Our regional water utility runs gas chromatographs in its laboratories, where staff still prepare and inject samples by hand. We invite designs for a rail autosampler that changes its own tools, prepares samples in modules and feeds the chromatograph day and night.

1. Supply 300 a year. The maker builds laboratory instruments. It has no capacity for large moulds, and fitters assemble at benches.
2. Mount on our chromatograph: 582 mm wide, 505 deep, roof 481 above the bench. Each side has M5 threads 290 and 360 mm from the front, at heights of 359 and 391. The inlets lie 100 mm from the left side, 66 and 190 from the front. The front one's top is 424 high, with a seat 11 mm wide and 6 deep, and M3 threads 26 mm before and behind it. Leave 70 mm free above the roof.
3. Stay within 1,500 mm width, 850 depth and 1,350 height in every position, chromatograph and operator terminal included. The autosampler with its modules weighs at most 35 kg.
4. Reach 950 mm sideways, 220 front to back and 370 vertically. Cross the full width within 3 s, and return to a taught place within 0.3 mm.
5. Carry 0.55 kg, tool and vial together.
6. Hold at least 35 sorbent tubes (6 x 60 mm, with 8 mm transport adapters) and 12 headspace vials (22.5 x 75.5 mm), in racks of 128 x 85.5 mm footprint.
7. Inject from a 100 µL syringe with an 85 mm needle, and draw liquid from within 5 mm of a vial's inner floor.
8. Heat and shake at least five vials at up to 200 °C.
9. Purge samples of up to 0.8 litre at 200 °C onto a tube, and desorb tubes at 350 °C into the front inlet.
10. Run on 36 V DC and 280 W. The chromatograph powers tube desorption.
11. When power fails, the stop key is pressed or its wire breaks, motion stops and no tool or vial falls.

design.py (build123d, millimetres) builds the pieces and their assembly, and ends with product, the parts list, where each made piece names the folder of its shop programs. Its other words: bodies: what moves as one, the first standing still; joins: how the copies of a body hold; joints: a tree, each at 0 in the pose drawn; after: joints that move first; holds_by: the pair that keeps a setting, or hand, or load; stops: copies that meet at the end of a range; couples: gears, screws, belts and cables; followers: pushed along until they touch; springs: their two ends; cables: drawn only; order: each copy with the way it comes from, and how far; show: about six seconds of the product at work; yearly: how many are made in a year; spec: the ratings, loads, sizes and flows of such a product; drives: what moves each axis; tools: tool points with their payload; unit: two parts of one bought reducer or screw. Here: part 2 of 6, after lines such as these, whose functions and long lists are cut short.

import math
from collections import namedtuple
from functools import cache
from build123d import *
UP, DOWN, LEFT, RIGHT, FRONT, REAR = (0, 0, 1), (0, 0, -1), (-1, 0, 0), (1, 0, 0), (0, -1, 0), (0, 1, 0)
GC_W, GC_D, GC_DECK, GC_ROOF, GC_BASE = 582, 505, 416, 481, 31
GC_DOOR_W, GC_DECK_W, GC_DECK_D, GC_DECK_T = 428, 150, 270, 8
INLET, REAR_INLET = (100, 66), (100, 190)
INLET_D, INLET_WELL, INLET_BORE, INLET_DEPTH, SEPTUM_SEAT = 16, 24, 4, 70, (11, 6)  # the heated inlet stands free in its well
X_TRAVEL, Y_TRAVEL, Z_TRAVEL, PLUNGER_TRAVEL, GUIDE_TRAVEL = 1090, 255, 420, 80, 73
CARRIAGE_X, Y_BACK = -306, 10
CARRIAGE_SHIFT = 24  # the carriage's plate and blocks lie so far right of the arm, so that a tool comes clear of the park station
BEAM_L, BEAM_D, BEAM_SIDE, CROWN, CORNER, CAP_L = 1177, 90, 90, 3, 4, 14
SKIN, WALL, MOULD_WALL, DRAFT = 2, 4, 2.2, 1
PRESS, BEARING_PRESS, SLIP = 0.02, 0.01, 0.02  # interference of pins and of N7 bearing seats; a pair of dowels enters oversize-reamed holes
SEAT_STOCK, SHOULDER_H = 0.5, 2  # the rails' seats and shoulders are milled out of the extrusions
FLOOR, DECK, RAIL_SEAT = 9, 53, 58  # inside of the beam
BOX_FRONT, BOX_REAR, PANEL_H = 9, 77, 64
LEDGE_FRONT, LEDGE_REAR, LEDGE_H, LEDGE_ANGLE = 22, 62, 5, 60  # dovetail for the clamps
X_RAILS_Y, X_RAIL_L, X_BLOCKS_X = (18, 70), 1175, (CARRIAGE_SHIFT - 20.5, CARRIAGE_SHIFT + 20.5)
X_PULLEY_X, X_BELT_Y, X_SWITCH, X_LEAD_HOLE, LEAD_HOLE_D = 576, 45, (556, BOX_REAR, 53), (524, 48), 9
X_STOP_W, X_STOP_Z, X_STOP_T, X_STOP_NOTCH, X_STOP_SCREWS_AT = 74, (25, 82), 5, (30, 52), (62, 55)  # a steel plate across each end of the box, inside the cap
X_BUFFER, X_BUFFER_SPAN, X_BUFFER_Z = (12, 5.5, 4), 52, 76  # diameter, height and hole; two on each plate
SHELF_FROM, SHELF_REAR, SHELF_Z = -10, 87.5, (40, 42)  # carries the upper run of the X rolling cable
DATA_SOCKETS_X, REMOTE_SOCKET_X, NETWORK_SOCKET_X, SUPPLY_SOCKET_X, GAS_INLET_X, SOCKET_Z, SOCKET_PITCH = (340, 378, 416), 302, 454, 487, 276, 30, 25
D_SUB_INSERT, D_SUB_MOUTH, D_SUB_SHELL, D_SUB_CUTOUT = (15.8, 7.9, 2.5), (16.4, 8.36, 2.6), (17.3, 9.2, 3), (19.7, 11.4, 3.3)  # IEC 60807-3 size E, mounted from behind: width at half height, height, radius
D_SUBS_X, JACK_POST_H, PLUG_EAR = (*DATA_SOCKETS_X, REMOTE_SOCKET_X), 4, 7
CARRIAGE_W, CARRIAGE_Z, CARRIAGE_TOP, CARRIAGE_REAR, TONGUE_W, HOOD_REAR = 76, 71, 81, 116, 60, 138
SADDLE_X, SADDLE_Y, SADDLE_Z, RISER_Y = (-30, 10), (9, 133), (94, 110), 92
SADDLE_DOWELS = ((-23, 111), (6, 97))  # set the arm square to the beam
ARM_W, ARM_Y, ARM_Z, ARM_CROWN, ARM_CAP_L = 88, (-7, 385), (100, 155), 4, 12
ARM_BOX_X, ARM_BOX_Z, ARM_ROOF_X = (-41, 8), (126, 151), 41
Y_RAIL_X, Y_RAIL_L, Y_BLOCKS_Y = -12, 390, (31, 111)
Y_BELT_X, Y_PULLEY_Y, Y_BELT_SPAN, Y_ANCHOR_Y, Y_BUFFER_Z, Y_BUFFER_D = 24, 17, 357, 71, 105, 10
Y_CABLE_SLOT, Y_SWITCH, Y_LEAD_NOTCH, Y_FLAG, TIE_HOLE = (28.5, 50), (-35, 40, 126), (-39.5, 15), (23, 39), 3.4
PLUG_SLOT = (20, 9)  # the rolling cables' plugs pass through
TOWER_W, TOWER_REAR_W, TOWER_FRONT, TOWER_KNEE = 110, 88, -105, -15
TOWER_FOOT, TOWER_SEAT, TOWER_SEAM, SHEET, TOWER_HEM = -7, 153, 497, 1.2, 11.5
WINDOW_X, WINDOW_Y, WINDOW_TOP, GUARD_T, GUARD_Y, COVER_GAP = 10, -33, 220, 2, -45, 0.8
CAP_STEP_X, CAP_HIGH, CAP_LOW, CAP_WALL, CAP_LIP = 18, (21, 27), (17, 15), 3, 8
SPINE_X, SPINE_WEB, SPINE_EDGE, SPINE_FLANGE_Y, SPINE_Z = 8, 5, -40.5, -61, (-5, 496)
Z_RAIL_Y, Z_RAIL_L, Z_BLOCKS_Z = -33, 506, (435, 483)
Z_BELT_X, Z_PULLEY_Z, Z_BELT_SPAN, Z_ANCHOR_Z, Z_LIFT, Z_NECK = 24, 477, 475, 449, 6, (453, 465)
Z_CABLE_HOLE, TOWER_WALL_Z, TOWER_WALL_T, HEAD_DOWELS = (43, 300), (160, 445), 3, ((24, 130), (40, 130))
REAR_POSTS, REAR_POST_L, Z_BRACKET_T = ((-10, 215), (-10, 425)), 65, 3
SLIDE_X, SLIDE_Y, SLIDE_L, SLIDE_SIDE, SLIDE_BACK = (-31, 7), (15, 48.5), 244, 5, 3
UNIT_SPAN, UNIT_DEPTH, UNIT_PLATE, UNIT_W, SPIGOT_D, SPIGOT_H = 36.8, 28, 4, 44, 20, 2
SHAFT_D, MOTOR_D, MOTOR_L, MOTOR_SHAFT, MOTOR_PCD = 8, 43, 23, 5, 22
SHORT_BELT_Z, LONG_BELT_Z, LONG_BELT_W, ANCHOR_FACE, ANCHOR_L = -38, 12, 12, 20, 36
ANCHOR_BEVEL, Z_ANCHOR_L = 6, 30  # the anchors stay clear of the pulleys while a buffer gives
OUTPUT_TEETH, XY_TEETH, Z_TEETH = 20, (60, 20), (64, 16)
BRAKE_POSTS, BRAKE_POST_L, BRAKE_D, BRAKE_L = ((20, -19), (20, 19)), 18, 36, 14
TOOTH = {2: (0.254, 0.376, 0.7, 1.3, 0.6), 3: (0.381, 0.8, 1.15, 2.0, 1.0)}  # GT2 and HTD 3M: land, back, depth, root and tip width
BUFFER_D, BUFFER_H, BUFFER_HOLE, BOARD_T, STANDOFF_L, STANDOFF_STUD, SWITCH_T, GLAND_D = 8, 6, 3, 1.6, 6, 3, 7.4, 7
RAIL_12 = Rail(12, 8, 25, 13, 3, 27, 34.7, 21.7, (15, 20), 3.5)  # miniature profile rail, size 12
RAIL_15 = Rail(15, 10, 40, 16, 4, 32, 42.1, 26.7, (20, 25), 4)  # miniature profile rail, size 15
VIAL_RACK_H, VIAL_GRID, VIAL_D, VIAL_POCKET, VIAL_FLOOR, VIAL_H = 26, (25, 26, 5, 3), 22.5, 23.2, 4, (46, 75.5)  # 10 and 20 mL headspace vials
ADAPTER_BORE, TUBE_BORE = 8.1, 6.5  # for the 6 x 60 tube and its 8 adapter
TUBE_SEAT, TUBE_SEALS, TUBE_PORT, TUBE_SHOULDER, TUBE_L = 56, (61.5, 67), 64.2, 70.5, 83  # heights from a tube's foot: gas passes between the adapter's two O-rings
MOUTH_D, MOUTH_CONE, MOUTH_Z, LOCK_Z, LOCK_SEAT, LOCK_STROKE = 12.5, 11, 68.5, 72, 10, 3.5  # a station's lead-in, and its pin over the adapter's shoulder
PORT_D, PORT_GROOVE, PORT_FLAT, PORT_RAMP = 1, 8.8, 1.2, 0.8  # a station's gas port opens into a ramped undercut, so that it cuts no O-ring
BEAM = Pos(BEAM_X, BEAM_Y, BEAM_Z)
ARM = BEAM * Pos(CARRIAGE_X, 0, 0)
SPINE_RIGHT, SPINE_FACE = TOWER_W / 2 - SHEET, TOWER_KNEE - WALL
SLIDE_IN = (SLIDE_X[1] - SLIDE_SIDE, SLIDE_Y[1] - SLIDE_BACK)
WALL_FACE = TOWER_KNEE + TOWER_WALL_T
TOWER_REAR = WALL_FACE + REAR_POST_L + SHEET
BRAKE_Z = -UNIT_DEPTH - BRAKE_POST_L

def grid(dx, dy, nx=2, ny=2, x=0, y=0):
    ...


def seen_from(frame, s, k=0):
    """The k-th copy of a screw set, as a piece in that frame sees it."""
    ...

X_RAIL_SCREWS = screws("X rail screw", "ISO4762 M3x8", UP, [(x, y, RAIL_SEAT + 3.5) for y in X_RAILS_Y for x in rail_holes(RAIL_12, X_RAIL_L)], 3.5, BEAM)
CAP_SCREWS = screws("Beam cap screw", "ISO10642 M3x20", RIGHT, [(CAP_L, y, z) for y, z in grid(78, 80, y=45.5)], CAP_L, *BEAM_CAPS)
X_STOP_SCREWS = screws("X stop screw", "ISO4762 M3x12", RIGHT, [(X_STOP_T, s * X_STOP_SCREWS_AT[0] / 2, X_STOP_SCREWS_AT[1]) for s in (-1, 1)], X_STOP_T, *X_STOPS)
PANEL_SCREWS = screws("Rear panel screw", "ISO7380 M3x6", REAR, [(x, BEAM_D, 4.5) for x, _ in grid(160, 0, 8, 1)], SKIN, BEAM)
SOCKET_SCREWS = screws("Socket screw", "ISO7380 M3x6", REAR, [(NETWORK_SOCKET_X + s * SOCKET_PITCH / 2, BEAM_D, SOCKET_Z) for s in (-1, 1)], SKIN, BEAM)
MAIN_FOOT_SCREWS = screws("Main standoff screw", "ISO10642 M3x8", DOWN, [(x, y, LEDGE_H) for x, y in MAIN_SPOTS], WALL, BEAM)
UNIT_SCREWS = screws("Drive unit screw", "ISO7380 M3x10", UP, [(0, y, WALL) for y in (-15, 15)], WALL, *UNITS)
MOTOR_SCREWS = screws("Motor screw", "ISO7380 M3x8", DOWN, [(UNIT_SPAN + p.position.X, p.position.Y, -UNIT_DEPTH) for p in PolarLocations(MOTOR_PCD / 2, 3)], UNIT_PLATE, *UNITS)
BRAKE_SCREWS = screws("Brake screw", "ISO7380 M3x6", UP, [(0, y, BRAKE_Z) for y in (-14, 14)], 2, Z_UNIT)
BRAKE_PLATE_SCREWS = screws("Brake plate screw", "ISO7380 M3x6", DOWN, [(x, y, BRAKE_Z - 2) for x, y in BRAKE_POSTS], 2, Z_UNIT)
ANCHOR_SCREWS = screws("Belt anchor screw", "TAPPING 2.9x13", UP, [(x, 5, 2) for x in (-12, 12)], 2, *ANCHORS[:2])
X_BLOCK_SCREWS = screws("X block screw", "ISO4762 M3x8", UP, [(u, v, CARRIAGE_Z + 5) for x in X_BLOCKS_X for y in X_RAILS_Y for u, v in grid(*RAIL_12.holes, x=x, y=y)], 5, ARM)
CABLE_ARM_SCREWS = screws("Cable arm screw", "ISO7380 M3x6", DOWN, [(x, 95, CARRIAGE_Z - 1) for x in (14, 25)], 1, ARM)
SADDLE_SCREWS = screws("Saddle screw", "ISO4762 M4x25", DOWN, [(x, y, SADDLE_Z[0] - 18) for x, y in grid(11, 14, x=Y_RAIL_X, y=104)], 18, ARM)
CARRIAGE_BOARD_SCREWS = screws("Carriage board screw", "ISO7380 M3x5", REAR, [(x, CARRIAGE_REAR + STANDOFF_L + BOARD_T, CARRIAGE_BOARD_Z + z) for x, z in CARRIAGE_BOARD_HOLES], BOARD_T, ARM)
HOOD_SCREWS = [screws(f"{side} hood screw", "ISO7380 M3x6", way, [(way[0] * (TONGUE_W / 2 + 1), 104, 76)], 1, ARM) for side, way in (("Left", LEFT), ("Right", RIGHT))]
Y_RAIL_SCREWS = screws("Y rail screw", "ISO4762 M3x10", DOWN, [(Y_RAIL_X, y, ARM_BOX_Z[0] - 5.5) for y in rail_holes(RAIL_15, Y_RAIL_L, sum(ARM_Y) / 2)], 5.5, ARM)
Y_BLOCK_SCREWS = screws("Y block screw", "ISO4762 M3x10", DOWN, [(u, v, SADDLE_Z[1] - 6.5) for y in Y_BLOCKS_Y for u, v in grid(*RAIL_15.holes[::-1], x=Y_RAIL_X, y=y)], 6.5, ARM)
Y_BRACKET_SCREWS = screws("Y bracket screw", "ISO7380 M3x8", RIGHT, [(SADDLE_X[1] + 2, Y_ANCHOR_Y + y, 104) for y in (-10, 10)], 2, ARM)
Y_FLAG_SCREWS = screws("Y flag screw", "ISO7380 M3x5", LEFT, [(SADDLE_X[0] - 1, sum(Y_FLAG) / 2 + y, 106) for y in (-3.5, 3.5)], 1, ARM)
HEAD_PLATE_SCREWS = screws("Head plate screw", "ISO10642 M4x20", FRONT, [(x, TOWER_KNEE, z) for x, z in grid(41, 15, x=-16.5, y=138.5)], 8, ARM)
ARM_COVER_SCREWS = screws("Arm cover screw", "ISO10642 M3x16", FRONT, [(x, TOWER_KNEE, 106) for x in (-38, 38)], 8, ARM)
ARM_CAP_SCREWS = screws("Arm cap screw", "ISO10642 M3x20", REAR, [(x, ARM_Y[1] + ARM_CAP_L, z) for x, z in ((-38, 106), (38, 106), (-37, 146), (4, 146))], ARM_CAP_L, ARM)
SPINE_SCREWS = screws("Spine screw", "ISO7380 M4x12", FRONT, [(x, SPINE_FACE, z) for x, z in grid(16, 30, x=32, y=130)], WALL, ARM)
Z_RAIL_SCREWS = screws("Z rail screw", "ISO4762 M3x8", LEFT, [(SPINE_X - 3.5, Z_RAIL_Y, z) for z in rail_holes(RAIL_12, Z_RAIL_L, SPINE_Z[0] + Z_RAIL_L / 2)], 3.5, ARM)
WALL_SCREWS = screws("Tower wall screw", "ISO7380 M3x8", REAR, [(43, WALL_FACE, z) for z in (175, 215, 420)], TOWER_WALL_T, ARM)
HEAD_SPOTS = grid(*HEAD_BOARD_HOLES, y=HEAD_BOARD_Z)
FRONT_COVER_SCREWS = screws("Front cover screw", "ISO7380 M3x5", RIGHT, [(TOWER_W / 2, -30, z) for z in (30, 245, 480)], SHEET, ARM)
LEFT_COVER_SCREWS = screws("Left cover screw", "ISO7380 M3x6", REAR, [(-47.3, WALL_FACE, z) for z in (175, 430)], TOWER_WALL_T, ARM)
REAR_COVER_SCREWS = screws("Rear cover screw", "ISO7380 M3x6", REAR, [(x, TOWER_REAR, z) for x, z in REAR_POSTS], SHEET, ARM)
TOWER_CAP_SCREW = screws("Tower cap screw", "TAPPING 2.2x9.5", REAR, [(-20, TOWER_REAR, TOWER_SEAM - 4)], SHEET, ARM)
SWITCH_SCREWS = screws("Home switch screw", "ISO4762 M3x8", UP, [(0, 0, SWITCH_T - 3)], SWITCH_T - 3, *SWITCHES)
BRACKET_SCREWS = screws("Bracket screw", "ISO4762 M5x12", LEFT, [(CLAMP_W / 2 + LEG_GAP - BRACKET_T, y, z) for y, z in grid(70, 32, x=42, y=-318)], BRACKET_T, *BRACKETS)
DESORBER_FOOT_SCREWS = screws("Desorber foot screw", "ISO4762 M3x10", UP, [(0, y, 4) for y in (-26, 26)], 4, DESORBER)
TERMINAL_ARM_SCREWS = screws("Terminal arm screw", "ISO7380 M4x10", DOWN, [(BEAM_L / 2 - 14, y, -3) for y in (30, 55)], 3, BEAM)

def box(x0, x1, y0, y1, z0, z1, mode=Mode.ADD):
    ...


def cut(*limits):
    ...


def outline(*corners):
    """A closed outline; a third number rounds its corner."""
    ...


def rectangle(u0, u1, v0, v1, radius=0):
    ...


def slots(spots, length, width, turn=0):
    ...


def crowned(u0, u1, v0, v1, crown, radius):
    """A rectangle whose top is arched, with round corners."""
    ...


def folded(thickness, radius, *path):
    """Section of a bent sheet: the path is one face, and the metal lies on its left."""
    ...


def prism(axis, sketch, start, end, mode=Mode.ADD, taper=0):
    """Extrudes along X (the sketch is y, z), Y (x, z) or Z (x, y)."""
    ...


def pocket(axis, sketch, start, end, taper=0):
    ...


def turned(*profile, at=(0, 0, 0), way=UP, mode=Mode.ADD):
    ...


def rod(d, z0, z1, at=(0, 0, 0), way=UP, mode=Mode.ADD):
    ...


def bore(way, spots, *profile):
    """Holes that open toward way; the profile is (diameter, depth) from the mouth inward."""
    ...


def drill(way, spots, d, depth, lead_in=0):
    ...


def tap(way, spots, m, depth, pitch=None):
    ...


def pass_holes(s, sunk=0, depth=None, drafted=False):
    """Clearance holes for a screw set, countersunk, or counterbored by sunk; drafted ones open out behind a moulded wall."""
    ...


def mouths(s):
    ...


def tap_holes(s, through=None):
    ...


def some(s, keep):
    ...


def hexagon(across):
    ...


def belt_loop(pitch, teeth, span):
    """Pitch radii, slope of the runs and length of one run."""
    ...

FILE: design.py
@cache
def make_belt(pitch, teeth, span, width):
    """Toothed belt round pulleys at x = 0 and x = span."""
    land, back, depth, root, tip = TOOTH[pitch]
    r1, r2, slope, run = belt_loop(pitch, teeth, span)
    wrap = r2 * (math.pi - 2 * slope)
    length = 2 * run + wrap + r1 * (math.pi + 2 * slope)

    def point(s, h):
        if s < run + wrap:
            turn = math.pi / 2 - slope - max(s - run, 0) / r2
            behind = min(s - run, 0)
            return span + (r2 + h) * math.cos(turn) + behind * math.cos(slope), (r2 + h) * math.sin(turn) - behind * math.sin(slope)
        s -= run + wrap
        turn, behind = slope - math.pi / 2 - max(s - run, 0) / r1, min(s - run, 0)
        return (r1 + h) * math.cos(turn) - behind * math.cos(slope), (r1 + h) * math.sin(turn) - behind * math.sin(slope)

    count = round(length / pitch)
    flanks = [(-root / 2, -land), (-tip / 2, -land - depth), (tip / 2, -land - depth), (root / 2, -land)]
    inside = [(*point((k + 0.5) * length / count + u, h), -width / 2) for k in range(count) for u, h in flanks]
    a, b = point(0, back), point(run, back)
    with BuildPart() as belt:
        with BuildLine(Plane.XY.offset(-width / 2)) as outside:
            Line(a, b)
            ThreePointArc(b, (span + r2 + back, 0), (b[0], -b[1]))
            Line((b[0], -b[1]), (a[0], -a[1]))
            ThreePointArc((a[0], -a[1]), (-r1 - back, 0), a)
        extrude(Face(outside.wire(), [Wire.make_polygon(inside)]), width, dir=UP)
    return belt.part


def toothed_wheel(pitch, teeth, width, phase):
    """Flanged wheel about z, its teeth centred on z = 0."""
    land, back, depth, root, tip = TOOTH[pitch]
    radius = teeth * pitch / math.tau
    outer, inner, face = radius - land - 0.04, radius - land - depth - 0.08, width / 2 + 0.5
    groove = [(-root / 2 - 0.1, outer), (-tip / 2 - 0.1, inner), (tip / 2 + 0.1, inner), (root / 2 + 0.1, outer)]
    turns = [(math.radians(phase) + k * math.tau / teeth + u / radius, r) for k in range(teeth) for u, r in groove]
    prism("Z", outline(*[(r * math.cos(t), r * math.sin(t)) for t, r in turns]), -face, face)
    for side in (-1, 1):
        rod(round(2 * radius + 3.5), side * face, side * (face + 1))


@cache
def make_pulley(pitch, teeth, shaft, width, hub, phase):
    """A hub above (hub > 0, with a nose for the bearing's inner ring), below, or none; the set screw stands along +y."""
    end = width / 2 + 1.5
    with BuildPart() as pulley:
        toothed_wheel(pitch, teeth, width, phase)
        if hub:
            rod(shaft + 8, math.copysign(end, hub), math.copysign(end, hub) + hub)
        if hub > 0:
            rod(shaft + 2, end + hub, end + hub + 0.5)
        drill(UP, [(0, 0, 20)], shaft, 40)
        drill(REAR, [(0, 12, set_screw_z(width, hub))], 3, 12)
    return pulley.part


def set_screw_z(width, hub):
    return math.copysign(width / 2 + 1.5, hub) + hub / 2 if hub else 0


@cache
def make_idler_wheel(pitch, lift, phase):
    with BuildPart() as wheel:
        toothed_wheel(pitch, OUTPUT_TEETH, LONG_BELT_W, phase)
        bore(DOWN, [(0, 0, -7.5)], *([(8.1, 0)] if lift else [(13.5, 0), (13.5, 3), (8.1, 3)]), (8.1, 5.45), (9.3, 5.45), (9.3, 9.55), (8.1, 9.55), (8.1, 15))
    return wheel.part


@cache
def make_idler_sleeve(lift):
    """The idler's tapped post; it is set along a slot to tighten the belt."""
    middle, foot = LONG_BELT_Z + lift, WALL + 3
    with BuildPart() as sleeve:
        turned((0, WALL), (13, WALL), (13, foot), (8, foot), (8, middle - 2), (9.2, middle - 2), (9.2, middle + 2), (8, middle + 2), (8, middle + 7.5), (0, middle + 7.5))
        drill(DOWN, [(0, 0, WALL)], 5, 9.5)
        pocket("Z", hexagon(4), middle + 7.5, middle + 4)  # a key pulls it along and holds it
    return sleeve.part


@cache
def make_motor_stator(d, length, shaft, holes):
    """z = 0 is the mounting face; the encoder lies under the rear cover."""
    with BuildPart() as stator:
        turned((0, 0), (d - 1, 0), (d, 0.5), (d, length - 6.4), (d - 0.8, length - 6.4), (d - 0.8, length - 6), (d, length - 6), (d, length - 0.5), (d - 1, length), (0, length))
        bore(DOWN, [(0, 0, 0)], (shaft + 0.08, 0), (shaft + 0.08, 5.95), (0.6 * d + 0.6, 5.95), (0.6 * d + 0.6, length - 7.95), (shaft + 0.08, length - 7.95), (shaft + 0.08, length - 2))
        drill(DOWN, [(x, y, 0) for x, y in holes], 3, 5)
    return stator.part


@cache
def make_motor_rotor(d, length, shaft, out):
    with BuildPart() as rotor:
        turned((0, -out), (shaft - 0.6, -out), (shaft, 0.3 - out), (shaft, 6), (0.6 * d, 6), (0.6 * d, length - 8), (shaft, length - 8), (shaft, length - 2.5), (0, length - 2.5))
        cut(-shaft, shaft, shaft / 2 - 0.5, shaft, -out, -3)  # flat for the set screw
    return rotor.part


def make_brake_body():
    with BuildPart() as body:
        rod(BRAKE_D, -BRAKE_L, 0)
        bore(UP, [(0, 0, 0)], (12.1, 0), (12.1, 1.95), (22.6, 1.95), (22.6, 4.05), (12.1, 4.05), (12.1, BRAKE_L))
        drill(UP, [(x, y, 0) for x, y, _ in BRAKE_SCREWS.seats], 3, 5)
    return body.part


def make_brake_disc():
    with BuildPart() as disc:
        turned((SHAFT_D + 0.04, -10), (12, -10), (12, -4), (22, -4), (22, -2), (12, -2), (12, 0), (SHAFT_D + 0.04, 0))
        box(-2.5, 2.5, SHAFT_D / 2 - 0.48, SHAFT_D / 2 + 0.5, -10, 0)  # D bore, kept in place by retaining compound
    return disc.part


@cache
def make_home_switch():
    with BuildPart() as switch:
        box(-5, 18, -4, 4, 0, SWITCH_T)
        pass_holes(SWITCH_SCREWS, SWITCH_T - SWITCH_SCREWS.grip)
    return switch.part


@cache
def make_panel_socket(width, height):
    """z = 0 lies on the panel's inner face."""
    with BuildPart() as socket:
        prism("Z", rectangle(-15.5, 15.5, -height / 2 - 2, height / 2 + 2, 1.5), -5, 0)
        prism("Z", rectangle(-width / 2, width / 2, -height / 2, height / 2, 2), -14, 5)
        pocket("Z", rectangle(0.8 - width / 2, width / 2 - 0.8, 0.8 - height / 2, height / 2 - 0.8, 1.2), 5, -3)
        drill(UP, [(s * SOCKET_PITCH / 2, 0, 0) for s in (-1, 1)], 3, 5)
    return socket.part


def make_supply_socket():
    with BuildPart() as socket:
        turned((0, -13), (6.5, -13), (6.5, -8), (8, -8), (8, 0), (10, 0), (10, 2), (5.6, 2), (5.6, -7), (2, -7), (2, 0), (0, 0))
    return socket.part


@cache
def make_fitting():
    with BuildPart() as fitting:
        prism("Z", hexagon(8), 0, 4)
        turned((0, -5), (5, -5), (5, 4), (7.5, 4), (7.5, 11), (5, 11), (5, 13), (0, 13))
        drill(UP, [(0, 0, 13)], 2, 18)
    return fitting.part


def d_shape(width, height, radius):
    lean = height / 2 * math.tan(math.radians(10))
    return outline((-width / 2 - lean, -height / 2, radius), (width / 2 + lean, -height / 2, radius), (width / 2 - lean, height / 2, radius), (lean - width / 2, height / 2, radius))


def d_contacts(male):
    return d_shape(*D_SUB_SHELL) - d_shape(*D_SUB_MOUTH) if male else d_shape(*D_SUB_INSERT)


@cache
def make_data_socket(male):
    """z = 0 lies on the panel's inner face."""
    with BuildPart() as socket:
        prism("Z", rectangle(-15.4, 15.4, -6.3, 6.3, 1), -4, 0)
        prism("Z", d_shape(18.5, 10.6, 2.5), -14, -4)
        prism("Z", d_contacts(male), 0, SKIN + JACK_POST_H - 0.2)
        drill(UP, [(s * SOCKET_PITCH / 2, 0, 0) for s in (-1, 1)], 3, 4)
    return socket.part


@cache
def make_bus_plug(male):
    """z = 0 is that of its socket."""
    face = SKIN + JACK_POST_H
    ear = face + PLUG_EAR
    with BuildPart() as plug:
        prism("Z", d_contacts(male), 0.2, face)
        prism("Y", outline((-16, face), (16, face), (16, ear), (9, ear), (9, 22, 3), (5, 28, 2), (-5, 28, 2), (-9, 22, 3), (-9, ear), (-16, ear)), -7.5, 7.5)
        drill(UP, [(s * SOCKET_PITCH / 2, 0, ear) for s in (-1, 1)], 3.2, PLUG_EAR)
    return plug.part


@cache
def make_jack_post():
    with BuildPart() as post:
        prism("Z", hexagon(4.75), 0, JACK_POST_H)
        rod(3, -SKIN - 3.5, 0)
        drill(UP, [(0, 0, JACK_POST_H)], 3, 3.6)
    return post.part


def make_gas_inlet():
    with BuildPart() as inlet:
        add(make_fitting())
        turned((0.8, -8), (1.8, -8), (2.4, -6.5), (2, -6.5), (2, -5.5), (4, -5.5), (4, -5), (0.8, -5))  # barb for the purge tube
    return inlet.part


def make_gas_nipple():
    with BuildPart() as nipple:
        prism("Z", hexagon(4.5), 0, 2.5)
        turned((0, -3), (3, -3), (3, 2.5), (1.3, 2.5), (1.3, 4), (1.7, 4), (1.1, 6), (0, 6))
        drill(UP, [(0, 0, 6)], 0.8, 9)
    return nipple.part


@cache
def make_clinch_nut():
    with BuildPart() as nut:
        turned((3, 0), (4.22, 0), (4.22, SHEET), (6.3, SHEET), (6.3, SHEET + 1.5), (3, SHEET + 1.5))
    return nut.part


@cache
def make_cable_gland(wall):
    barb = -wall - 0.2
    with BuildPart() as gland:
        turned((2.8, -4), (GLAND_D - 0.6, -4), (GLAND_D + 1.2, barb), (GLAND_D, barb), (GLAND_D, 0), (9, 0), (GLAND_D, 9), (2.8, 9))
    return gland.part


def make_bush(hole, inside, wall):
    with BuildPart() as bush:
        turned((inside, -0.6), (hole + 1.6, -0.6), (hole + 1.6, 0), (hole + 0.2, 0), (hole + 0.2, wall), (inside, wall))
    return bush.part


def make_slot_bush(length, width, wall):
    with BuildPart() as bush:
        prism("Z", slots([(0, 0)], length + 1.6, width + 1.6, 90), -0.6, 0)
        prism("Z", slots([(0, 0)], length + 0.2, width + 0.2, 90), 0, wall)
        pocket("Z", slots([(0, 0)], length - 1.2, width - 1.2, 90), -0.6, wall)
    return bush.part


@cache
def make_board(width, height, holes, d=3.2):
    with BuildPart() as board:
        prism("Z", rectangle(-width / 2, width / 2, -height / 2, height / 2, 2), 0, BOARD_T)
        drill(UP, [(x, y, BOARD_T) for x, y in holes], d, BOARD_T)
    return board.part


@cache
def make_vial(height):
    with BuildPart() as vial:
        turned((0, 0), (VIAL_D - 3, 0), (VIAL_D, 1.5), (VIAL_D, height - 15), (16, height - 10), (16, height - 2), (13, height - 2), (13, height - 11), (VIAL_D - 2.4, height - 16), (VIAL_D - 2.4, 1.5), (0, 1.5))
    return vial.part


@cache
def make_vial_cap():
    with BuildPart() as cap:
        turned((16, -9), (19.5, -9), (19.5, -0.8), (18, 0), (8, 0), (8, -0.8), (0.9, -0.8), (0.9, -2), (16, -2))  # the septum is whole until the needle pierces it
    return cap.part


@cache
def make_sorbent_tube():
    """6 x 60, with its transport adapter: a groove between the O-rings leads into the tube's upper end."""
    grooves = [(TUBE_SEALS[0], 1.5, 6.3), (TUBE_PORT, 1.8, 7), (TUBE_SEALS[1], 1.5, 6.3)]
    adapter = [corner for z, width, root in grooves for corner in ((7.9, z - width / 2), (root, z - width / 2), (root, z + width / 2), (7.9, z + width / 2))]
    with BuildPart() as tube:
        turned((4, 0), (5.4, 0), (6, 0.3), (6, TUBE_SEAT - 0.7), (TUBE_BORE, TUBE_SEAT - 0.7), (7.9, TUBE_SEAT), *adapter, (7.9, TUBE_SHOULDER), (6, TUBE_SHOULDER),
               (6, TUBE_L - 3.5), (7.5, TUBE_L - 3), (7.5, TUBE_L - 0.5), (6.5, TUBE_L), (0, TUBE_L), (0, TUBE_PORT + 1), (4, TUBE_PORT + 1))
        drill(LEFT, [(-4, 0, TUBE_PORT)], 1.5, 8)
    return tube.part


def tube_mouth(spot, height):
    """A station's bore for the adapter, from a face so high above the tube's foot; the gripper dips into its top."""
    cone = height - MOUTH_Z - (MOUTH_CONE - ADAPTER_BORE) / 2
    bore(UP, [spot], (MOUTH_D, 0), (MOUTH_D, cone), (MOUTH_CONE, cone), (ADAPTER_BORE, height - MOUTH_Z), (ADAPTER_BORE, height - TUBE_SEAT))


def port_groove(spot):
    half = [(ADAPTER_BORE, PORT_FLAT / 2 + PORT_RAMP), (PORT_GROOVE, PORT_FLAT / 2)]
    bore(UP, [spot], *[(d, -z) for d, z in half], *half[::-1])


def tube_seat(spot, depth):
    """The cone on which the adapter stands, and the bore under it."""
    drill(UP, [spot], TUBE_BORE, depth, 0.7)


@cache
def make_lock_cylinder():
    """z = 0 is the tube's axis. A spring holds the pin out; air draws it back."""
    with BuildPart() as cylinder:
        turned((0, LOCK_SEAT - 3.5), (5, LOCK_SEAT - 3.5), (5, LOCK_SEAT), (8, LOCK_SEAT), (8, LOCK_SEAT + 21), (3, LOCK_SEAT + 21), (3, LOCK_SEAT + 30), (0, LOCK_SEAT + 30))
        prism("Z", hexagon(7), LOCK_SEAT + 21, LOCK_SEAT + 26)
        bore(DOWN, [(0, 0, LOCK_SEAT - 3.5)], (2.06, 0), (2.06, 7.5), (6.06, 7.5), (6.06, 10.5 + LOCK_STROKE))
    return cylinder.part


@cache
def make_lock_pin():
    with BuildPart() as pin:
        turned((0, 3.1), (1.6, 3.1), (2, 3.3), (2, LOCK_SEAT + 4), (6, LOCK_SEAT + 4), (6, LOCK_SEAT + 7), (0, LOCK_SEAT + 7))
    return pin.part


# Chromatograph, bought as a whole

def make_gc_cabinet():
    with BuildPart() as cabinet:
        prism("Z", rectangle(0, GC_W, 0, GC_D, 4), 0, GC_BASE)
        cut(0, GC_W, 125, 365, 0, 19)  # between the feet
        box(0, GC_W, 24, GC_D, GC_BASE, GC_DECK)
        prism("Z", rectangle(GC_DOOR_W + 6, GC_W, 0, 30, 3), GC_BASE + 1, GC_DECK)  # electronics column
        box(GC_DOOR_W + 8, GC_W - 2, 2, 24, GC_BASE, GC_BASE + 1)
        prism("X", outline((0, 236), (-18, 240), (-20, 258), (0, 258)), GC_DOOR_W + 6, GC_W)  # lip under the key panel
        prism("X", outline((GC_DECK_D, GC_DECK), (GC_D, GC_DECK), (GC_D, GC_ROOF, 4), (GC_DECK_D + 8, GC_ROOF, 4)), 0, GC_W)  # pneumatics cover
        cut(GC_DECK_W - 3, GC_W, 0, 338, GC_DECK, GC_ROOF)
        prism("Y", rectangle(GC_DOOR_W + 8, GC_W, GC_DECK - 5, GC_ROOF, 4), 24, 337)  # electronics top
        pocket("Z", slots(grid(12.5, 0, 10, 1, 72, 332), 84, 5, 90) + slots(grid(14, 0, 17, 1, 325, 402), 62, 5.5, 90), GC_ROOF, GC_ROOF - 5)
        for side in (0, GC_W - 3):
            pocket("X", slots(grid(22, 0, 15, 1, 305, 108), 76, 9, 90) + slots(grid(22, 0, 4, 1, 435, 365), 70, 9, 90) + slots(grid(22, 0, 4, 1, 220, 375), 50, 9, 90), side, side + 3)
        for y, z, length, width in ((125, 255, 200, 140), (110, 305, 100, 62), (255, 175, 56, 44)):  # knock-outs for transfer lines
            pocket("X", slots([(y, z)], length, width, 90) - slots([(y, z)], length - 4, width - 4, 90), 0, 1)
        pocket("Y", rectangle(492, 560, 9, 23) + rectangle(38, 72, 11, 19), 0, 1.5)  # type plate and mains switch
        drill(FRONT, [(378, 0, GC_BASE)], 50, 8)
        drill(REAR, [(290, GC_D, 300)], 120, 30)  # oven exhaust
        for k in range(2):
            drill((LEFT, RIGHT)[k], mouths(seen_from(Pos(), BRACKET_SCREWS, k)), 5, 12)
        drill(UP, [(*INLET, GC_DECK)], INLET_WELL, INLET_DEPTH)
        drill(UP, [(*REAR_INLET, GC_DECK)], INLET_BORE, INLET_DEPTH)
        pocket("Y", slots([(550, 387)], 40, 5), 0, 1.5)  # status light
        pocket("Z", rectangle(GC_DOOR_W + 8, GC_W, 306, 307.5), GC_ROOF, GC_ROOF - 1)  # seam of the electronics top
        pocket("X", slots([(74, 373)], 42, 14, 90), 0, 3)
        for way, spots in ((LEFT, [(0, 127, 362), (0, 342, 393), (0, 272, 404), *[(0, 35, z) for z in (40, 214, 387)]]), (UP, [(x, y, GC_ROOF) for x, y in ((117, 436), (237, 415))])):
            drill(way, spots, 10, 2)
            for spot in spots:
                turned((0, -2), (7.6, -2), (7.6, -1.4), (4, -0.2), (0, -0.2), at=spot, way=way)  # the panels' screws
        turned((0, 0), (14, 0), (14, 1.5), (5, 1.5), (5, 12), (0, 12), at=(273, 446, GC_ROOF))  # septum purge vent
        box(-36, 0, 175, 262, 338, 342)  # shelf for the cooling lines
        for y in (195, 225, 250):
            rod(9, 342, 360, at=(-22, y, 0))
    return cabinet.part


def make_gc_door():
    with BuildPart() as door:
        prism("Z", rectangle(0, GC_DOOR_W, 0, 24, 4), GC_BASE + 3, GC_DECK)
    return door.part


def make_gc_top():
    with BuildPart() as top:
        box(GC_DECK_W, GC_DOOR_W + 6, 0, 335, GC_DECK + 3, GC_ROOF - 3)
        fillet(top.edges().group_by(Axis.Z)[-1], 4)
        box(GC_DECK_W + 4, GC_DOOR_W, 28, 330, GC_DECK, GC_DECK + 3)
        drill(UP, [(x, y, GC_ROOF - 3) for x, y in [(255, 172), *grid(28, 82, x=347, y=134)]], 18, 25)
        drill(FRONT, [(352, 0, GC_DECK + 1)], 46, 2)
        prism("Z", rectangle(GC_DECK_W - 1, GC_DECK_W + 11, 134, 146, 2), GC_ROOF - 14, GC_ROOF)  # finger lug
    return top.part


def make_gc_deck():
    with BuildPart() as deck:
        prism("Z", rectangle(2, GC_DECK_W - 4, 4, GC_DECK_D - 2, 10), GC_DECK, GC_DECK + GC_DECK_T)
        pocket("Z", slots(grid(0, 24, 1, 9, 24, 136), 30, 10), GC_DECK + GC_DECK_T, GC_DECK + 3)
        rod(30, 0, 10, at=(*REAR_INLET, GC_DECK + GC_DECK_T))  # septum nut
        drill(UP, [(*REAR_INLET, GC_DECK + GC_DECK_T + 10)], 1.2, GC_DECK_T + 10)  # the needle pierces a septum here
        drill(UP, [(*INLET, GC_DECK + GC_DECK_T)], INLET_WELL, GC_DECK_T)
        drill(UP, mouths(seen_from(Pos(), DESORBER_FOOT_SCREWS)), 3, 7)
    return deck.part


def make_gc_inlet():
    """The chromatograph heats it up to its septum seat, in which the desorber's packing lies."""
    seat, deep = SEPTUM_SEAT
    with BuildPart() as inlet:
        rod(INLET_D, -GC_DECK_T - INLET_DEPTH, 0)
        bore(UP, [(0, 0, 0)], (seat, 0), (seat, deep), (INLET_BORE, deep), (INLET_BORE, INLET_DEPTH))
    return inlet.part


def make_gc_screen():
    with BuildPart() as screen:
        prism("Y", rectangle(0, 193, 0, 135, 5), 0, 14)
        pocket("Y", rectangle(22, 173, 18, 116), 0, 1)
        box(50, 190, 14, 45.5, 8, 30)
    return screen.part


def make_gc_display():
    with BuildPart() as display:
        box(22, 173, 0.3, 1, 18, 116)
    return display.part


def make_gc_keys():
    with BuildPart() as keys:
        prism("X", outline((0, 258), (-20, 258), (-4, 366), (0, 366)), GC_DOOR_W + 5, GC_W)
        face = Plane((0, -20, 258), RIGHT, (0, -108, 16))
        with BuildSketch(face):
            add(slots([*grid(45, 24, 2, 3, 490, 70), (490, 24)], 16, 8))
        extrude(amount=-0.6, mode=Mode.SUBTRACT)
    return keys.part


def make_gc_button():
    with BuildPart() as button:
        rod(48, -2, 8, at=(378, 0, GC_BASE), way=REAR)
        cut(350, 410, -3, 9, GC_BASE, GC_BASE + 30)
    return button.part


def make_gc_vent():
    with BuildPart() as vent:
        prism("Z", hexagon(12), 0, 8)
        rod(11, 8, 19)
        drill(UP, [(0, 0, 19)], 3.2, 12)
    return vent.part


# Beam

def dovetail(height):
    return height / math.tan(math.radians(LEDGE_ANGLE))


def beam_section(stock=0):
    front, rear, run, seat = SKIN + 0.5, BEAM_D - SKIN, dovetail(LEDGE_H), RAIL_SEAT + stock
    below = [(front, 0), (9, 0), (9, LEDGE_H), (LEDGE_FRONT + run, LEDGE_H), (LEDGE_FRONT, 0), (34, 0), (34, LEDGE_H), (50, LEDGE_H), (50, 0), (LEDGE_REAR, 0), (LEDGE_REAR - run, LEDGE_H), (81, LEDGE_H), (81, 0), (rear, 0)]
    shelf = [(BOX_REAR, SHELF_Z[0]), (SHELF_REAR, SHELF_Z[0]), (SHELF_REAR, SHELF_Z[1]), (BOX_REAR, SHELF_Z[1])]
    shoulder = X_RAILS_Y[0] - RAIL_12.w / 2 + stock
    above = [(BOX_REAR, seat), (63, seat), (63, DECK + WALL), (25, DECK + WALL), (25, seat), (shoulder, seat), (shoulder, RAIL_SEAT + SHOULDER_H), (BOX_FRONT, RAIL_SEAT + SHOULDER_H)]
    return outline(*below, (rear, FLOOR), (BOX_REAR, FLOOR), *shelf, *above, (BOX_FRONT, FLOOR), (front, FLOOR)) - rectangle(BOX_FRONT + WALL, BOX_REAR - WALL, FLOOR, DECK, 1)


def make_beam():
    with BuildPart() as beam:
        prism("X", beam_section(), -BEAM_L / 2, BEAM_L / 2)
        pocket("Z", slots([(X_PULLEY_X + 15, X_BELT_Y)], SPIGOT_D + 30.1, SPIGOT_D + 0.1) + slots([(-X_PULLEY_X, X_BELT_Y)], 13, 5.5), DECK, DECK + WALL)  # drive spigot, idler's tension slot
        pocket("Z", rectangle(-BEAM_L, SHELF_FROM, BOX_REAR, 2 * BEAM_D, 7), *SHELF_Z)  # the cable's bend rolls here
        pocket("Y", rectangle(GAS_INLET_X - 26, SUPPLY_SOCKET_X + 12, FLOOR + 0.5, SHELF_Z[0] - 0.5, 5), BOX_REAR - WALL, BOX_REAR)  # the main board goes in and out here
        drill(REAR, [(GAS_INLET_X - 34, BOX_REAR, FLOOR + 7)], TIE_HOLE, WALL)
        drill(DOWN, [(-X_PULLEY_X, X_BELT_Y, LEDGE_H)], 8, WALL)  # for the key that tightens the belt
        drill(REAR, [(X_LEAD_HOLE[0], BOX_REAR, X_LEAD_HOLE[1])], LEAD_HOLE_D, WALL)
        tap_holes(X_RAIL_SCREWS, RAIL_SEAT - DECK)
        pass_holes(seen_from(BEAM, UNIT_SCREWS))
        pass_holes(MAIN_FOOT_SCREWS)
        tap_holes(PANEL_SCREWS)
        tap_holes(seen_from(BEAM, SWITCH_SCREWS))
        tap_holes(TERMINAL_ARM_SCREWS, FLOOR)
        for k in range(2):
            tap_holes(some(seen_from(BEAM, CAP_SCREWS, k), lambda x, y, z: z < DECK))
            tap_holes(seen_from(BEAM, X_STOP_SCREWS, k))
    return beam.part


X_BUFFERS = [(0, s * X_BUFFER_SPAN / 2, X_BUFFER_Z) for s in (-1, 1)]


def make_x_stop_plate():
    """Its two horns carry the buffers and its heel bears on the beam's walls; the idler is tensioned into the notch."""
    half, (low, top), (width, floor) = X_STOP_W / 2, X_STOP_Z, X_STOP_NOTCH
    notch = [(width / 2, top, 3), (width / 2, floor, 8), (-width / 2, floor, 8), (-width / 2, top, 3)]
    with BuildPart() as plate:
        prism("X", outline((-half, low, 3), (half, low, 3), (half, top, 8), *notch, (-half, top, 8)), 0, X_STOP_T)
        drill(LEFT, X_BUFFERS, X_BUFFER[2], X_STOP_T)
        pass_holes(X_STOP_SCREWS)
    return plate.part


def beam_cover_section():
    skin = crowned(0, BEAM_D, 0, BEAM_SIDE, CROWN, CORNER) - crowned(SKIN, BEAM_D - SKIN, -1, BEAM_SIDE - SKIN, CROWN, CORNER - SKIN)
    lands = rectangle(1, 10, CARRIAGE_TOP + 1, BEAM_SIDE - 1, 2.5) + rectangle(BEAM_D - 10, BEAM_D - 1, CARRIAGE_TOP + 1, BEAM_SIDE - 1, 2.5)
    return skin - rectangle(BEAM_D - 5, BEAM_D, 0, CARRIAGE_TOP + 1) + lands + rectangle(1, 6, FLOOR, FLOOR + SKIN)  # the rib rests on the beam's foot


def make_beam_cover():
    with BuildPart() as cover:
        prism("X", beam_cover_section(), -BEAM_L / 2, BEAM_L / 2)
        for k in range(2):
            tap_holes(some(seen_from(BEAM, CAP_SCREWS, k), lambda x, y, z: z > DECK))
    return cover.part


def cap_section(inset=0):
    with BuildSketch() as sketch:
        add(crowned(inset - BEAM_D / 2, BEAM_D / 2 - inset, inset, BEAM_SIDE - inset, CROWN, CORNER - inset))
        fillet(sketch.vertices().group_by(Axis.Y)[0], 3.2 - inset)
    return sketch.sketch


def beam_cap_room():
    with BuildPart() as room:
        prism("X", cap_section(MOULD_WALL), 0, CAP_L - MOULD_WALL, taper=DRAFT)
    return room.part


def boss(way, spots, d, height):
    """Drafted bosses that stand on a wall at the spots and point toward way."""
    grown = d + 2 * height * math.tan(math.radians(DRAFT / 2 + 0.1))
    for spot in spots:
        turned((0, -0.5), (grown, -0.5), (d, height), (0, height), at=spot, way=way)


def make_beam_cap():
    floor = CAP_L - MOULD_WALL
    with BuildPart() as cap:
        prism("X", cap_section(), 0, CAP_L, taper=DRAFT)
        chamfer(cap.edges().group_by(Axis.X)[-1], 1)
        add(beam_cap_room(), mode=Mode.SUBTRACT)
        boss(LEFT, [(floor, y, z) for _, y, z in CAP_SCREWS.seats], 8.4, floor)
        pass_holes(CAP_SCREWS, drafted=True)
    return cap.part


def make_rear_panel():
    with BuildPart() as panel:
        box(-BEAM_L / 2 + 0.5, BEAM_L / 2 - 0.5, BEAM_D - SKIN, BEAM_D, 0, PANEL_H)
        for x in D_SUBS_X:
            pocket("Y", Pos(x, SOCKET_Z) * Rot(0, 0, 180) * d_shape(*D_SUB_CUTOUT) + slots([(x, SOCKET_Z)], SOCKET_PITCH + 3.2, 3.2), BEAM_D - SKIN, BEAM_D)
        pocket("Y", Pos(NETWORK_SOCKET_X, SOCKET_Z) * rectangle(-8.2, 8.2, -7.2, 7.2, 2), BEAM_D - SKIN, BEAM_D)  # RJ45
        drill(REAR, [(SUPPLY_SOCKET_X, BEAM_D, SOCKET_Z)], 8.3, SKIN)
        drill(REAR, [(GAS_INLET_X, BEAM_D, SOCKET_Z)], 5.3, SKIN)
        pass_holes(PANEL_SCREWS)
        pass_holes(SOCKET_SCREWS)
    return panel.part


# Drive unit

def make_drive_housing():
    half = UNIT_W / 2
    with BuildPart() as housing:
        prism("Z", outline((-12, -half, 5), (UNIT_SPAN + 18, -half, 12), (UNIT_SPAN + 18, half, 12), (-12, half, 5)), -UNIT_DEPTH, UNIT_PLATE - UNIT_DEPTH)
        prism("Z", rectangle(-12, 12, -half, half, 5), UNIT_PLATE - UNIT_DEPTH, 0)
        rod(SPIGOT_D, 0, SPIGOT_H)
        drill(UP, [(0, 0, SPIGOT_H)], 14, SPIGOT_H + UNIT_DEPTH)
        drill(UP, [(0, 0, SPIGOT_H)], 16 - BEARING_PRESS, 5, 0.4)  # seats for 688 bearings
        drill(DOWN, [(0, 0, -UNIT_DEPTH)], 16 - BEARING_PRESS, 5, 0.4)
        drill(DOWN, [(UNIT_SPAN, 0, -UNIT_DEPTH)], 10, UNIT_PLATE)
        pocket("Z", slots([p[:2] for p in MOTOR_SCREWS.seats], 4.8, 3.4), -UNIT_DEPTH, UNIT_PLATE - UNIT_DEPTH)  # the motor slides to tighten its belt
        tap_holes(UNIT_SCREWS)
        drill(DOWN, [(x, y, -UNIT_DEPTH) for x, y in BRAKE_POSTS], 3, UNIT_PLATE)
    return housing.part

def make_drive_shaft(lift=0, tail=SHORT_BELT_Z - 4.5):
    top, collar, d = LONG_BELT_Z + lift + 7.5, WALL + 0.5, SHAFT_D
    with BuildPart() as shaft:
        turned((0, tail), (d - 1, tail), (d, tail + 0.5), (d, SPIGOT_H), (10, SPIGOT_H), (10, collar), (d, collar), (d, top - 0.5), (d - 1, top), (0, top))
        cut(-d, d, d / 2 - 0.5, d, tail, -UNIT_DEPTH - 0.5)  # flats for the set screws
        cut(-d, d, d / 2 - 0.5, d, collar + 1, top)
    return shaft.part


def make_z_drive_shaft():
    return make_drive_shaft(Z_LIFT, BRAKE_Z - 12)


def make_brake_plate():
    with BuildPart() as plate:
        prism("Z", outline((-9, -20, 6), (26, -25, 5), (26, 25, 5), (-9, 20, 6)), BRAKE_Z - 2, BRAKE_Z)
        drill(UP, [(0, 0, BRAKE_Z)], 12, 2)
        pass_holes(BRAKE_SCREWS)
        pass_holes(BRAKE_PLATE_SCREWS)
    return plate.part


def make_belt_anchor(pitch=3, length=ANCHOR_L, bevel=ANCHOR_BEVEL):
    """The two ends of the belt meet here, pushed edgewise into the toothed slot; the piece above shuts it."""
    land, back, depth, root, tip = TOOTH[pitch]
    count, play, half, inner = int(length / pitch / 2) + 1, 0.12, length / 2, 9.5
    corner = [(half, inner - bevel, 1), (half - bevel, inner, 1)] if bevel else [(half, inner, 1)]
    flank = [(-root / 2 - play, land + play), (-tip / 2 - play, land + depth + play), (tip / 2 + play, land + depth + play), (root / 2 + play, land + play)]
    teeth = [((k + 0.5) * pitch + u, h) for k in range(-count, count) for u, h in flank]
    with BuildPart() as anchor:
        prism("Z", outline((-half, -3, 1), (half, -3, 1), *corner, *[(-u, v, r) for u, v, r in corner[::-1]]), -15.4, 0)
        pocket("Z", outline(*teeth, (teeth[-1][0], -back - play), (teeth[0][0], -back - play)), -14.2, 0)
        drill(UP, mouths(ANCHOR_SCREWS), 2.3, 13)
    return anchor.part


def make_z_belt_anchor():
    return make_belt_anchor(2, Z_ANCHOR_L, 0)


# Carriage

def make_carriage():
    """Behind the beam its tongue steps to the left, and passes the end cap."""
    left, right, tongue, edge = CARRIAGE_SHIFT - CARRIAGE_W / 2, CARRIAGE_SHIFT + CARRIAGE_W / 2, TONGUE_W / 2, X_RAILS_Y[1] + 15
    with BuildPart() as carriage:
        prism("Z", outline((left, 4, 2), (right, 4, 2), (right, edge, 2), (tongue, edge + 5, 6.5), (tongue, CARRIAGE_REAR, 2), (-tongue, CARRIAGE_REAR, 2), (-tongue, RISER_Y, 2), (left, RISER_Y, 6.5)), CARRIAGE_Z, CARRIAGE_TOP)
        prism("Z", rectangle(SADDLE_X[0] + 3, SADDLE_X[1], RISER_Y, CARRIAGE_REAR, 2), CARRIAGE_TOP, SADDLE_Z[0])
        cut(left, right, X_BELT_Y - 13, X_BELT_Y + 12.5, CARRIAGE_Z, DECK + ANCHOR_FACE)  # passes over the pulleys
        pass_holes(X_BLOCK_SCREWS, 5)
        pass_holes(seen_from(ARM, ANCHOR_SCREWS), 6)
        pass_holes(SADDLE_SCREWS, 5)
        drill(UP, [(x, y, SADDLE_Z[0]) for x, y in SADDLE_DOWELS], 4 - PRESS, 7, 0.3)
        tap_holes(CABLE_ARM_SCREWS)
        tap(REAR, [(x, CARRIAGE_REAR, z) for x, _, z in CARRIAGE_BOARD_SCREWS.seats], 3, 5)
        for s in HOOD_SCREWS:
            tap_holes(s)
    return carriage.part


def make_cable_arm():
    """Leads the rolling cable, and is the flag of the X home switch."""
    with BuildPart() as arm:
        prism("X", folded(1, 1, (BOX_REAR + 1.2, 45), (86, 45), (86, CARRIAGE_Z - 1), (101, CARRIAGE_Z - 1)), 9, 30)
        drill(REAR, [(x, 86, 57) for x, _, _ in CABLE_ARM_SCREWS.seats], TIE_HOLE, 1)
        pass_holes(CABLE_ARM_SCREWS)
    return arm.part


def make_carriage_hood():
    half = TONGUE_W / 2 + 1
    with BuildPart() as hood:
        prism("Z", folded(1, 1, (half, 98), (half, HOOD_REAR), (-half, HOOD_REAR), (-half, 98)), 47, CARRIAGE_TOP)
        for s in HOOD_SCREWS:
            pass_holes(s)
    return hood.part


def make_saddle():
    with BuildPart() as saddle:
        prism("Z", rectangle(*SADDLE_X, *SADDLE_Y, 2), *SADDLE_Z)
        pass_holes(Y_BLOCK_SCREWS, SADDLE_Z[1] - SADDLE_Z[0] - Y_BLOCK_SCREWS.grip)
        tap_holes(SADDLE_SCREWS)
        drill(DOWN, [(x, y, SADDLE_Z[0]) for x, y in SADDLE_DOWELS], 4 + SLIP, 8, 0.3)
        tap_holes(Y_BRACKET_SCREWS)
        tap_holes(Y_FLAG_SCREWS)
        drill(UP, [(SADDLE_X[1] - 4, SADDLE_Y[1] - 4, SADDLE_Z[1])], TIE_HOLE, SADDLE_Z[1] - SADDLE_Z[0])
    return saddle.part


def make_y_flag():
    """Passes 1.2 under the Y home switch."""
    top = Y_SWITCH[2] - SWITCH_T - 1.2
    with BuildPart() as flag:
        prism("Y", folded(1, 1, (SADDLE_X[0], 102.5), (SADDLE_X[0], top), (Y_SWITCH[0] - 5, top)), *Y_FLAG)
        pass_holes(Y_FLAG_SCREWS)
    return flag.part


def make_y_belt_bracket():
    top = ARM_BOX_Z[1] - ANCHOR_FACE
    with BuildPart() as bracket:
        prism("Y", folded(2, 1.5, (SADDLE_X[1] + 2, 98), (SADDLE_X[1] + 2, top - 2), (26, top - 2)), Y_ANCHOR_Y - ANCHOR_L / 2, Y_ANCHOR_Y + ANCHOR_L / 2)
        pass_holes(Y_BRACKET_SCREWS)
        pass_holes(seen_from(ARM, ANCHOR_SCREWS, 1))
    return bracket.part


# Arm

def arm_section(stock=0):
    (left, right), (low, top), shoulder = ARM_BOX_X, ARM_BOX_Z, Y_RAIL_X - RAIL_15.w / 2
    pad = [(shoulder + stock, low - stock), (Y_RAIL_X + 9, low - stock), (Y_RAIL_X + 9, low)] if stock else [(shoulder, low)]
    seat = [(shoulder - 3, low), (shoulder - 3, low - SHOULDER_H), (shoulder + stock, low - SHOULDER_H), *pad]
    return outline((left, low), *seat, (right, low), (right, top - WALL, 1), (ARM_ROOF_X, top - WALL), (ARM_ROOF_X, top), (left, top)) - rectangle(left + 8, right - 8, low + 5, top - WALL, 2)


def make_arm_profile():
    top = ARM_BOX_Z[1]
    with BuildPart() as arm:
        prism("Y", arm_section(), *ARM_Y)
        drill(UP, [(Y_BELT_X, Y_PULLEY_Y, top)], SPIGOT_D + 0.1, WALL)
        pocket("Z", slots([(Y_BELT_X, Y_PULLEY_Y + Y_BELT_SPAN)], 13, 5.5, 90) + slots([Y_CABLE_SLOT], *PLUG_SLOT, 90), top - WALL, top)
        drill(UP, [(Y_CABLE_SLOT[0] + 8.5, Y_CABLE_SLOT[1], top)], TIE_HOLE, WALL)
        cut(ARM_BOX_X[0], Y_LEAD_NOTCH[0] + 1.5, Y_LEAD_NOTCH[1] - 3, Y_LEAD_NOTCH[1] + 3, ARM_BOX_Z[0], top)  # the home switch's lead is laid in from the side
        pass_holes(seen_from(ARM, UNIT_SCREWS, 1))
        tap_holes(Y_RAIL_SCREWS, 5)
        tap_holes(HEAD_PLATE_SCREWS)
        tap_holes(some(ARM_CAP_SCREWS, lambda x, y, z: z > ARM_BOX_Z[0]))
        tap_holes(seen_from(ARM, SWITCH_SCREWS, 1))
    return arm.part


def arm_outline(inset=0):
    with BuildSketch() as sketch:
        add(crowned(inset - ARM_W / 2, ARM_W / 2 - inset, ARM_Z[0] + inset, ARM_Z[1] - inset, ARM_CROWN, 3.2 - inset))
        fillet(sketch.vertices().group_by(Axis.Y)[0], 3.2 - inset)
    return sketch.sketch


def arm_cover_section():
    lands = [rectangle(x - 4.5, x + 4.5, ARM_Z[0] + 1, z + 4, 2) for x, _, z in ARM_COVER_SCREWS.seats]
    return arm_outline() - arm_outline(SKIN) - rectangle(SADDLE_X[0] - 2, 22, ARM_Z[0] - 1, ARM_Z[0] + 5) + lands


def make_arm_cover():
    with BuildPart() as cover:
        prism("Y", arm_cover_section(), *ARM_Y)
        cut(-ARM_W, ARM_W, ARM_Y[0], TOWER_REAR + 0.5, TOWER_SEAT - 2, TOWER_SEAT + 10)  # the tower stands here
        tap_holes(ARM_COVER_SCREWS)
        tap_holes(some(ARM_CAP_SCREWS, lambda x, y, z: z < ARM_BOX_Z[0]))
    return cover.part


def arm_cap_room():
    with BuildPart() as room:
        prism("Y", arm_outline(MOULD_WALL), ARM_Y[1], ARM_Y[1] + ARM_CAP_L - MOULD_WALL, taper=DRAFT)
    return room.part


def make_arm_cap():
    floor, buffer_seat = ARM_Y[1] + ARM_CAP_L - MOULD_WALL, SADDLE_Y[1] + Y_TRAVEL - Y_BACK + BUFFER_H
    with BuildPart() as cap:
        prism("Y", arm_outline(), ARM_Y[1], ARM_Y[1] + ARM_CAP_L, taper=DRAFT)
        chamfer(cap.edges().group_by(Axis.Y)[-1], 1)
        add(arm_cap_room(), mode=Mode.SUBTRACT)
        boss(FRONT, [(x, floor, z) for x, _, z in ARM_CAP_SCREWS.seats[:2]], 8.4, floor - ARM_Y[1])
        boss(FRONT, [(x, floor, z) for x, _, z in ARM_CAP_SCREWS.seats[2:]], 7, floor - ARM_Y[1])
        boss(FRONT, [(Y_RAIL_X, floor, Y_BUFFER_Z)], 7, floor - buffer_seat)
        drill(FRONT, [(Y_RAIL_X, buffer_seat, Y_BUFFER_Z)], BUFFER_HOLE, 10)
        pass_holes(ARM_CAP_SCREWS, drafted=True)
    return cap.part


def make_head_plate():
    with BuildPart() as plate:
        prism("Y", rectangle(-ARM_W / 2, ARM_W / 2 + 2, ARM_Z[0], TOWER_SEAT - 1, 3), TOWER_KNEE, ARM_Y[0])
        pass_holes(HEAD_PLATE_SCREWS)
        pass_holes(ARM_COVER_SCREWS)
        tap_holes(SPINE_SCREWS, 8)
        drill(FRONT, [(x, TOWER_KNEE, z) for x, z in HEAD_DOWELS], 5 - PRESS, 8)
        drill(REAR, [(Y_RAIL_X, ARM_Y[0], Y_BUFFER_Z)], BUFFER_HOLE, 8)
    return plate.part


# Tower

def spine_section(stock=0):
    web, flange, shoulder = SPINE_X + SPINE_WEB, SPINE_RIGHT - WALL, Z_RAIL_Y + RAIL_12.w / 2
    seat = [(SPINE_X, shoulder + 3), (SPINE_X - SHOULDER_H, shoulder + 3), (SPINE_X - SHOULDER_H, shoulder - stock), (SPINE_X - stock, shoulder - stock), (SPINE_X - stock, SPINE_EDGE)]
    return outline((web, SPINE_EDGE), (web, SPINE_FACE, 0.5), (flange, SPINE_FACE, 0.5), (flange, SPINE_FLANGE_Y), (SPINE_RIGHT, SPINE_FLANGE_Y), (SPINE_RIGHT, TOWER_KNEE), (SPINE_X, TOWER_KNEE), *seat)


Z_BUFFERS = [(SPINE_X + SPINE_WEB / 2, SPINE_EDGE, z) for z in (Z_NECK[1] + BUFFER_D / 2, Z_NECK[0] - Z_TRAVEL - BUFFER_D / 2)]


def make_spine():
    with BuildPart() as spine:
        prism("Z", spine_section(), *SPINE_Z)
        drill(REAR, [(Z_BELT_X, TOWER_KNEE, Z_PULLEY_Z)], SPIGOT_D + 0.1, WALL)
        pocket("Y", slots([(Z_BELT_X, Z_PULLEY_Z - Z_BELT_SPAN + 1)], 10, 5.5, 90), SPINE_FACE, TOWER_KNEE)
        pocket("Y", slots([Z_CABLE_HOLE], *PLUG_SLOT, 90), SPINE_FACE, TOWER_KNEE)
        drill(REAR, [(x, TOWER_KNEE, z) for x, z in HEAD_SPOTS if x > 0], 4.5, WALL)
        drill(REAR, [(x, TOWER_KNEE, z) for x, z in HEAD_DOWELS], 5 + SLIP, WALL)
        drill(REAR, ARM_COVER_SCREWS.seats[1:], 7.5, WALL)  # the arm's cover comes off with the tower in place
        drill(FRONT, Z_BUFFERS, 3 - PRESS, 6)
        pass_holes(seen_from(ARM, UNIT_SCREWS, 2))
        pass_holes(SPINE_SCREWS)
        tap_holes(Z_RAIL_SCREWS, SPINE_WEB)
        for s in (WALL_SCREWS, FRONT_COVER_SCREWS, seen_from(ARM, SWITCH_SCREWS, 2)):
            tap_holes(s, WALL)
    return spine.part


def make_tower_wall():
    with BuildPart() as wall:
        prism("Y", rectangle(-52.5, 52.5, *TOWER_WALL_Z, 3), TOWER_KNEE, WALL_FACE)
        drill(REAR, [(x, WALL_FACE, z) for x, z in (*HEAD_SPOTS, *REAR_POSTS)], 3, TOWER_WALL_T)
        pocket("Y", slots([Z_CABLE_HOLE], *PLUG_SLOT, 90), TOWER_KNEE, WALL_FACE)
        pass_holes(LEFT_COVER_SCREWS)
        pass_holes(WALL_SCREWS)
    return wall.part


def make_front_cover():
    half = TOWER_W / 2
    with BuildPart() as cover:
        prism("Z", folded(SHEET, 2, (WINDOW_X, TOWER_FRONT), (half, TOWER_FRONT), (half, TOWER_KNEE)), TOWER_FOOT, TOWER_SEAM)
        pass_holes(FRONT_COVER_SCREWS)
    return cover.part


def make_left_cover():
    half = TOWER_W / 2
    with BuildPart() as cover:
        prism("Z", folded(SHEET, 2, (TOWER_HEM - half, TOWER_KNEE), (-half, TOWER_KNEE), (-half, TOWER_FRONT), (WINDOW_X - COVER_GAP, TOWER_FRONT)), TOWER_FOOT, TOWER_SEAM)
        cut(-half - 1, WINDOW_X, TOWER_FRONT - 1, WINDOW_Y, TOWER_FOOT, WINDOW_TOP)  # tool window
        drill(REAR, mouths(LEFT_COVER_SCREWS), 4.2, SHEET)  # for clinch nuts
    return cover.part


def make_rear_cover():
    half, rear, knee = TOWER_W / 2, TOWER_REAR_W / 2, TOWER_KNEE + 0.5
    with BuildPart() as cover:
        prism("Z", folded(SHEET, 2, (half, knee), (rear, TOWER_REAR), (-rear, TOWER_REAR), (-half, knee)), TOWER_SEAT, TOWER_SEAM)
        pocket("Y", slots(grid(0, 8, 1, 6, 14, 270) + grid(0, 8, 1, 6, 14, 380), 30, 3), TOWER_REAR - SHEET, TOWER_REAR)  # vents for the head board
        pass_holes(REAR_COVER_SCREWS)
        pass_holes(TOWER_CAP_SCREW)
    return cover.part


def make_guard():
    left, front = SHEET - TOWER_W / 2, TOWER_FRONT + SHEET
    with BuildPart() as guard:
        prism("Z", folded(GUARD_T, 2.5, (left, GUARD_Y), (left, front), (WINDOW_X + 14, front)), TOWER_FOOT, WINDOW_TOP + 14)
    return guard.part


def tower_outline(inset=0):
    half, rear = TOWER_W / 2 - inset, TOWER_REAR_W / 2 - 0.85 * inset
    right = [(half, TOWER_FRONT + inset, max(3.2 - inset, 0.8)), (half, TOWER_KNEE, 60), (rear, TOWER_REAR - inset, max(3.2 - inset, 0.8))]
    return outline(*right, *[(-x, y, r) for x, y, r in right[::-1]])


def tower_cap_body(inset=0):
    """The stepped, arched cap; with an inset, the room inside it."""
    half, step = TOWER_W / 2 + 1, CAP_STEP_X - inset
    (left, high), (low, right) = ([TOWER_SEAM + h - inset for h in pair] for pair in (CAP_HIGH, CAP_LOW))
    with BuildSketch() as profile:
        with BuildLine():
            Polyline((-half, left), (-half, TOWER_SEAM - 1), (half, TOWER_SEAM - 1), (half, right))
            ThreePointArc((half, right), ((half + step) / 2, low - 0.5), (step + 0.3, low))
            Line((step + 0.3, low), (step, high))
            ThreePointArc((step, high), ((step - half) / 2, high - 1.6), (-half, left))
        make_face()
    with BuildPart() as body:
        prism("Z", tower_outline(inset), TOWER_SEAM, TOWER_SEAM + 30, taper=DRAFT)
        prism("Y", profile.sketch, TOWER_FRONT - 1, TOWER_REAR + 1, Mode.INTERSECT)
    return body.part


def tower_cap_moulding():
    x, y, z = TOWER_CAP_SCREW.seats[0]
    with BuildPart() as lip:  # goes down inside the covers, on the left of the spine
        prism("Z", tower_outline(SHEET + 0.1), TOWER_SEAM, TOWER_SEAM - CAP_LIP, taper=0.5)
        pocket("Z", tower_outline(CAP_WALL), TOWER_SEAM, TOWER_SEAM - CAP_LIP, taper=-0.5)
        pocket("Z", rectangle(0, TOWER_W, TOWER_FRONT - 9, TOWER_REAR + 9), TOWER_SEAM, TOWER_SEAM - CAP_LIP, taper=-DRAFT)
        pocket("Z", rectangle(-TOWER_W, 0, TOWER_KNEE - 5, TOWER_KNEE + 2), TOWER_SEAM, TOWER_SEAM - CAP_LIP, taper=-DRAFT)  # clears the left cover's hem
    with BuildPart() as cap:
        add(tower_cap_body())
        add(tower_cap_body(CAP_WALL), mode=Mode.SUBTRACT)
        add(lip.part)
        prism("Z", rectangle(x - 5, x + 5, y - 8.6, y - 5.4, 1), TOWER_SEAM + CAP_HIGH[0] + CAP_WALL, TOWER_SEAM - CAP_LIP, taper=0.5)  # the screw bites in the lip and in this tongue
    return cap.part


def make_tower_cap():
    with BuildPart() as cap:
        add(tower_cap_moulding())
        drill(REAR, mouths(TOWER_CAP_SCREW), 1.8, 8)
    return cap.part


# Slide and plunger drive

def slide_section():
    (left, right), (front, rear) = SLIDE_X, SLIDE_Y
    return outline((SLIDE_IN[0], front), (right, front), (right, rear), (left, rear), (left, SLIDE_IN[1]), (*SLIDE_IN, 0.5))
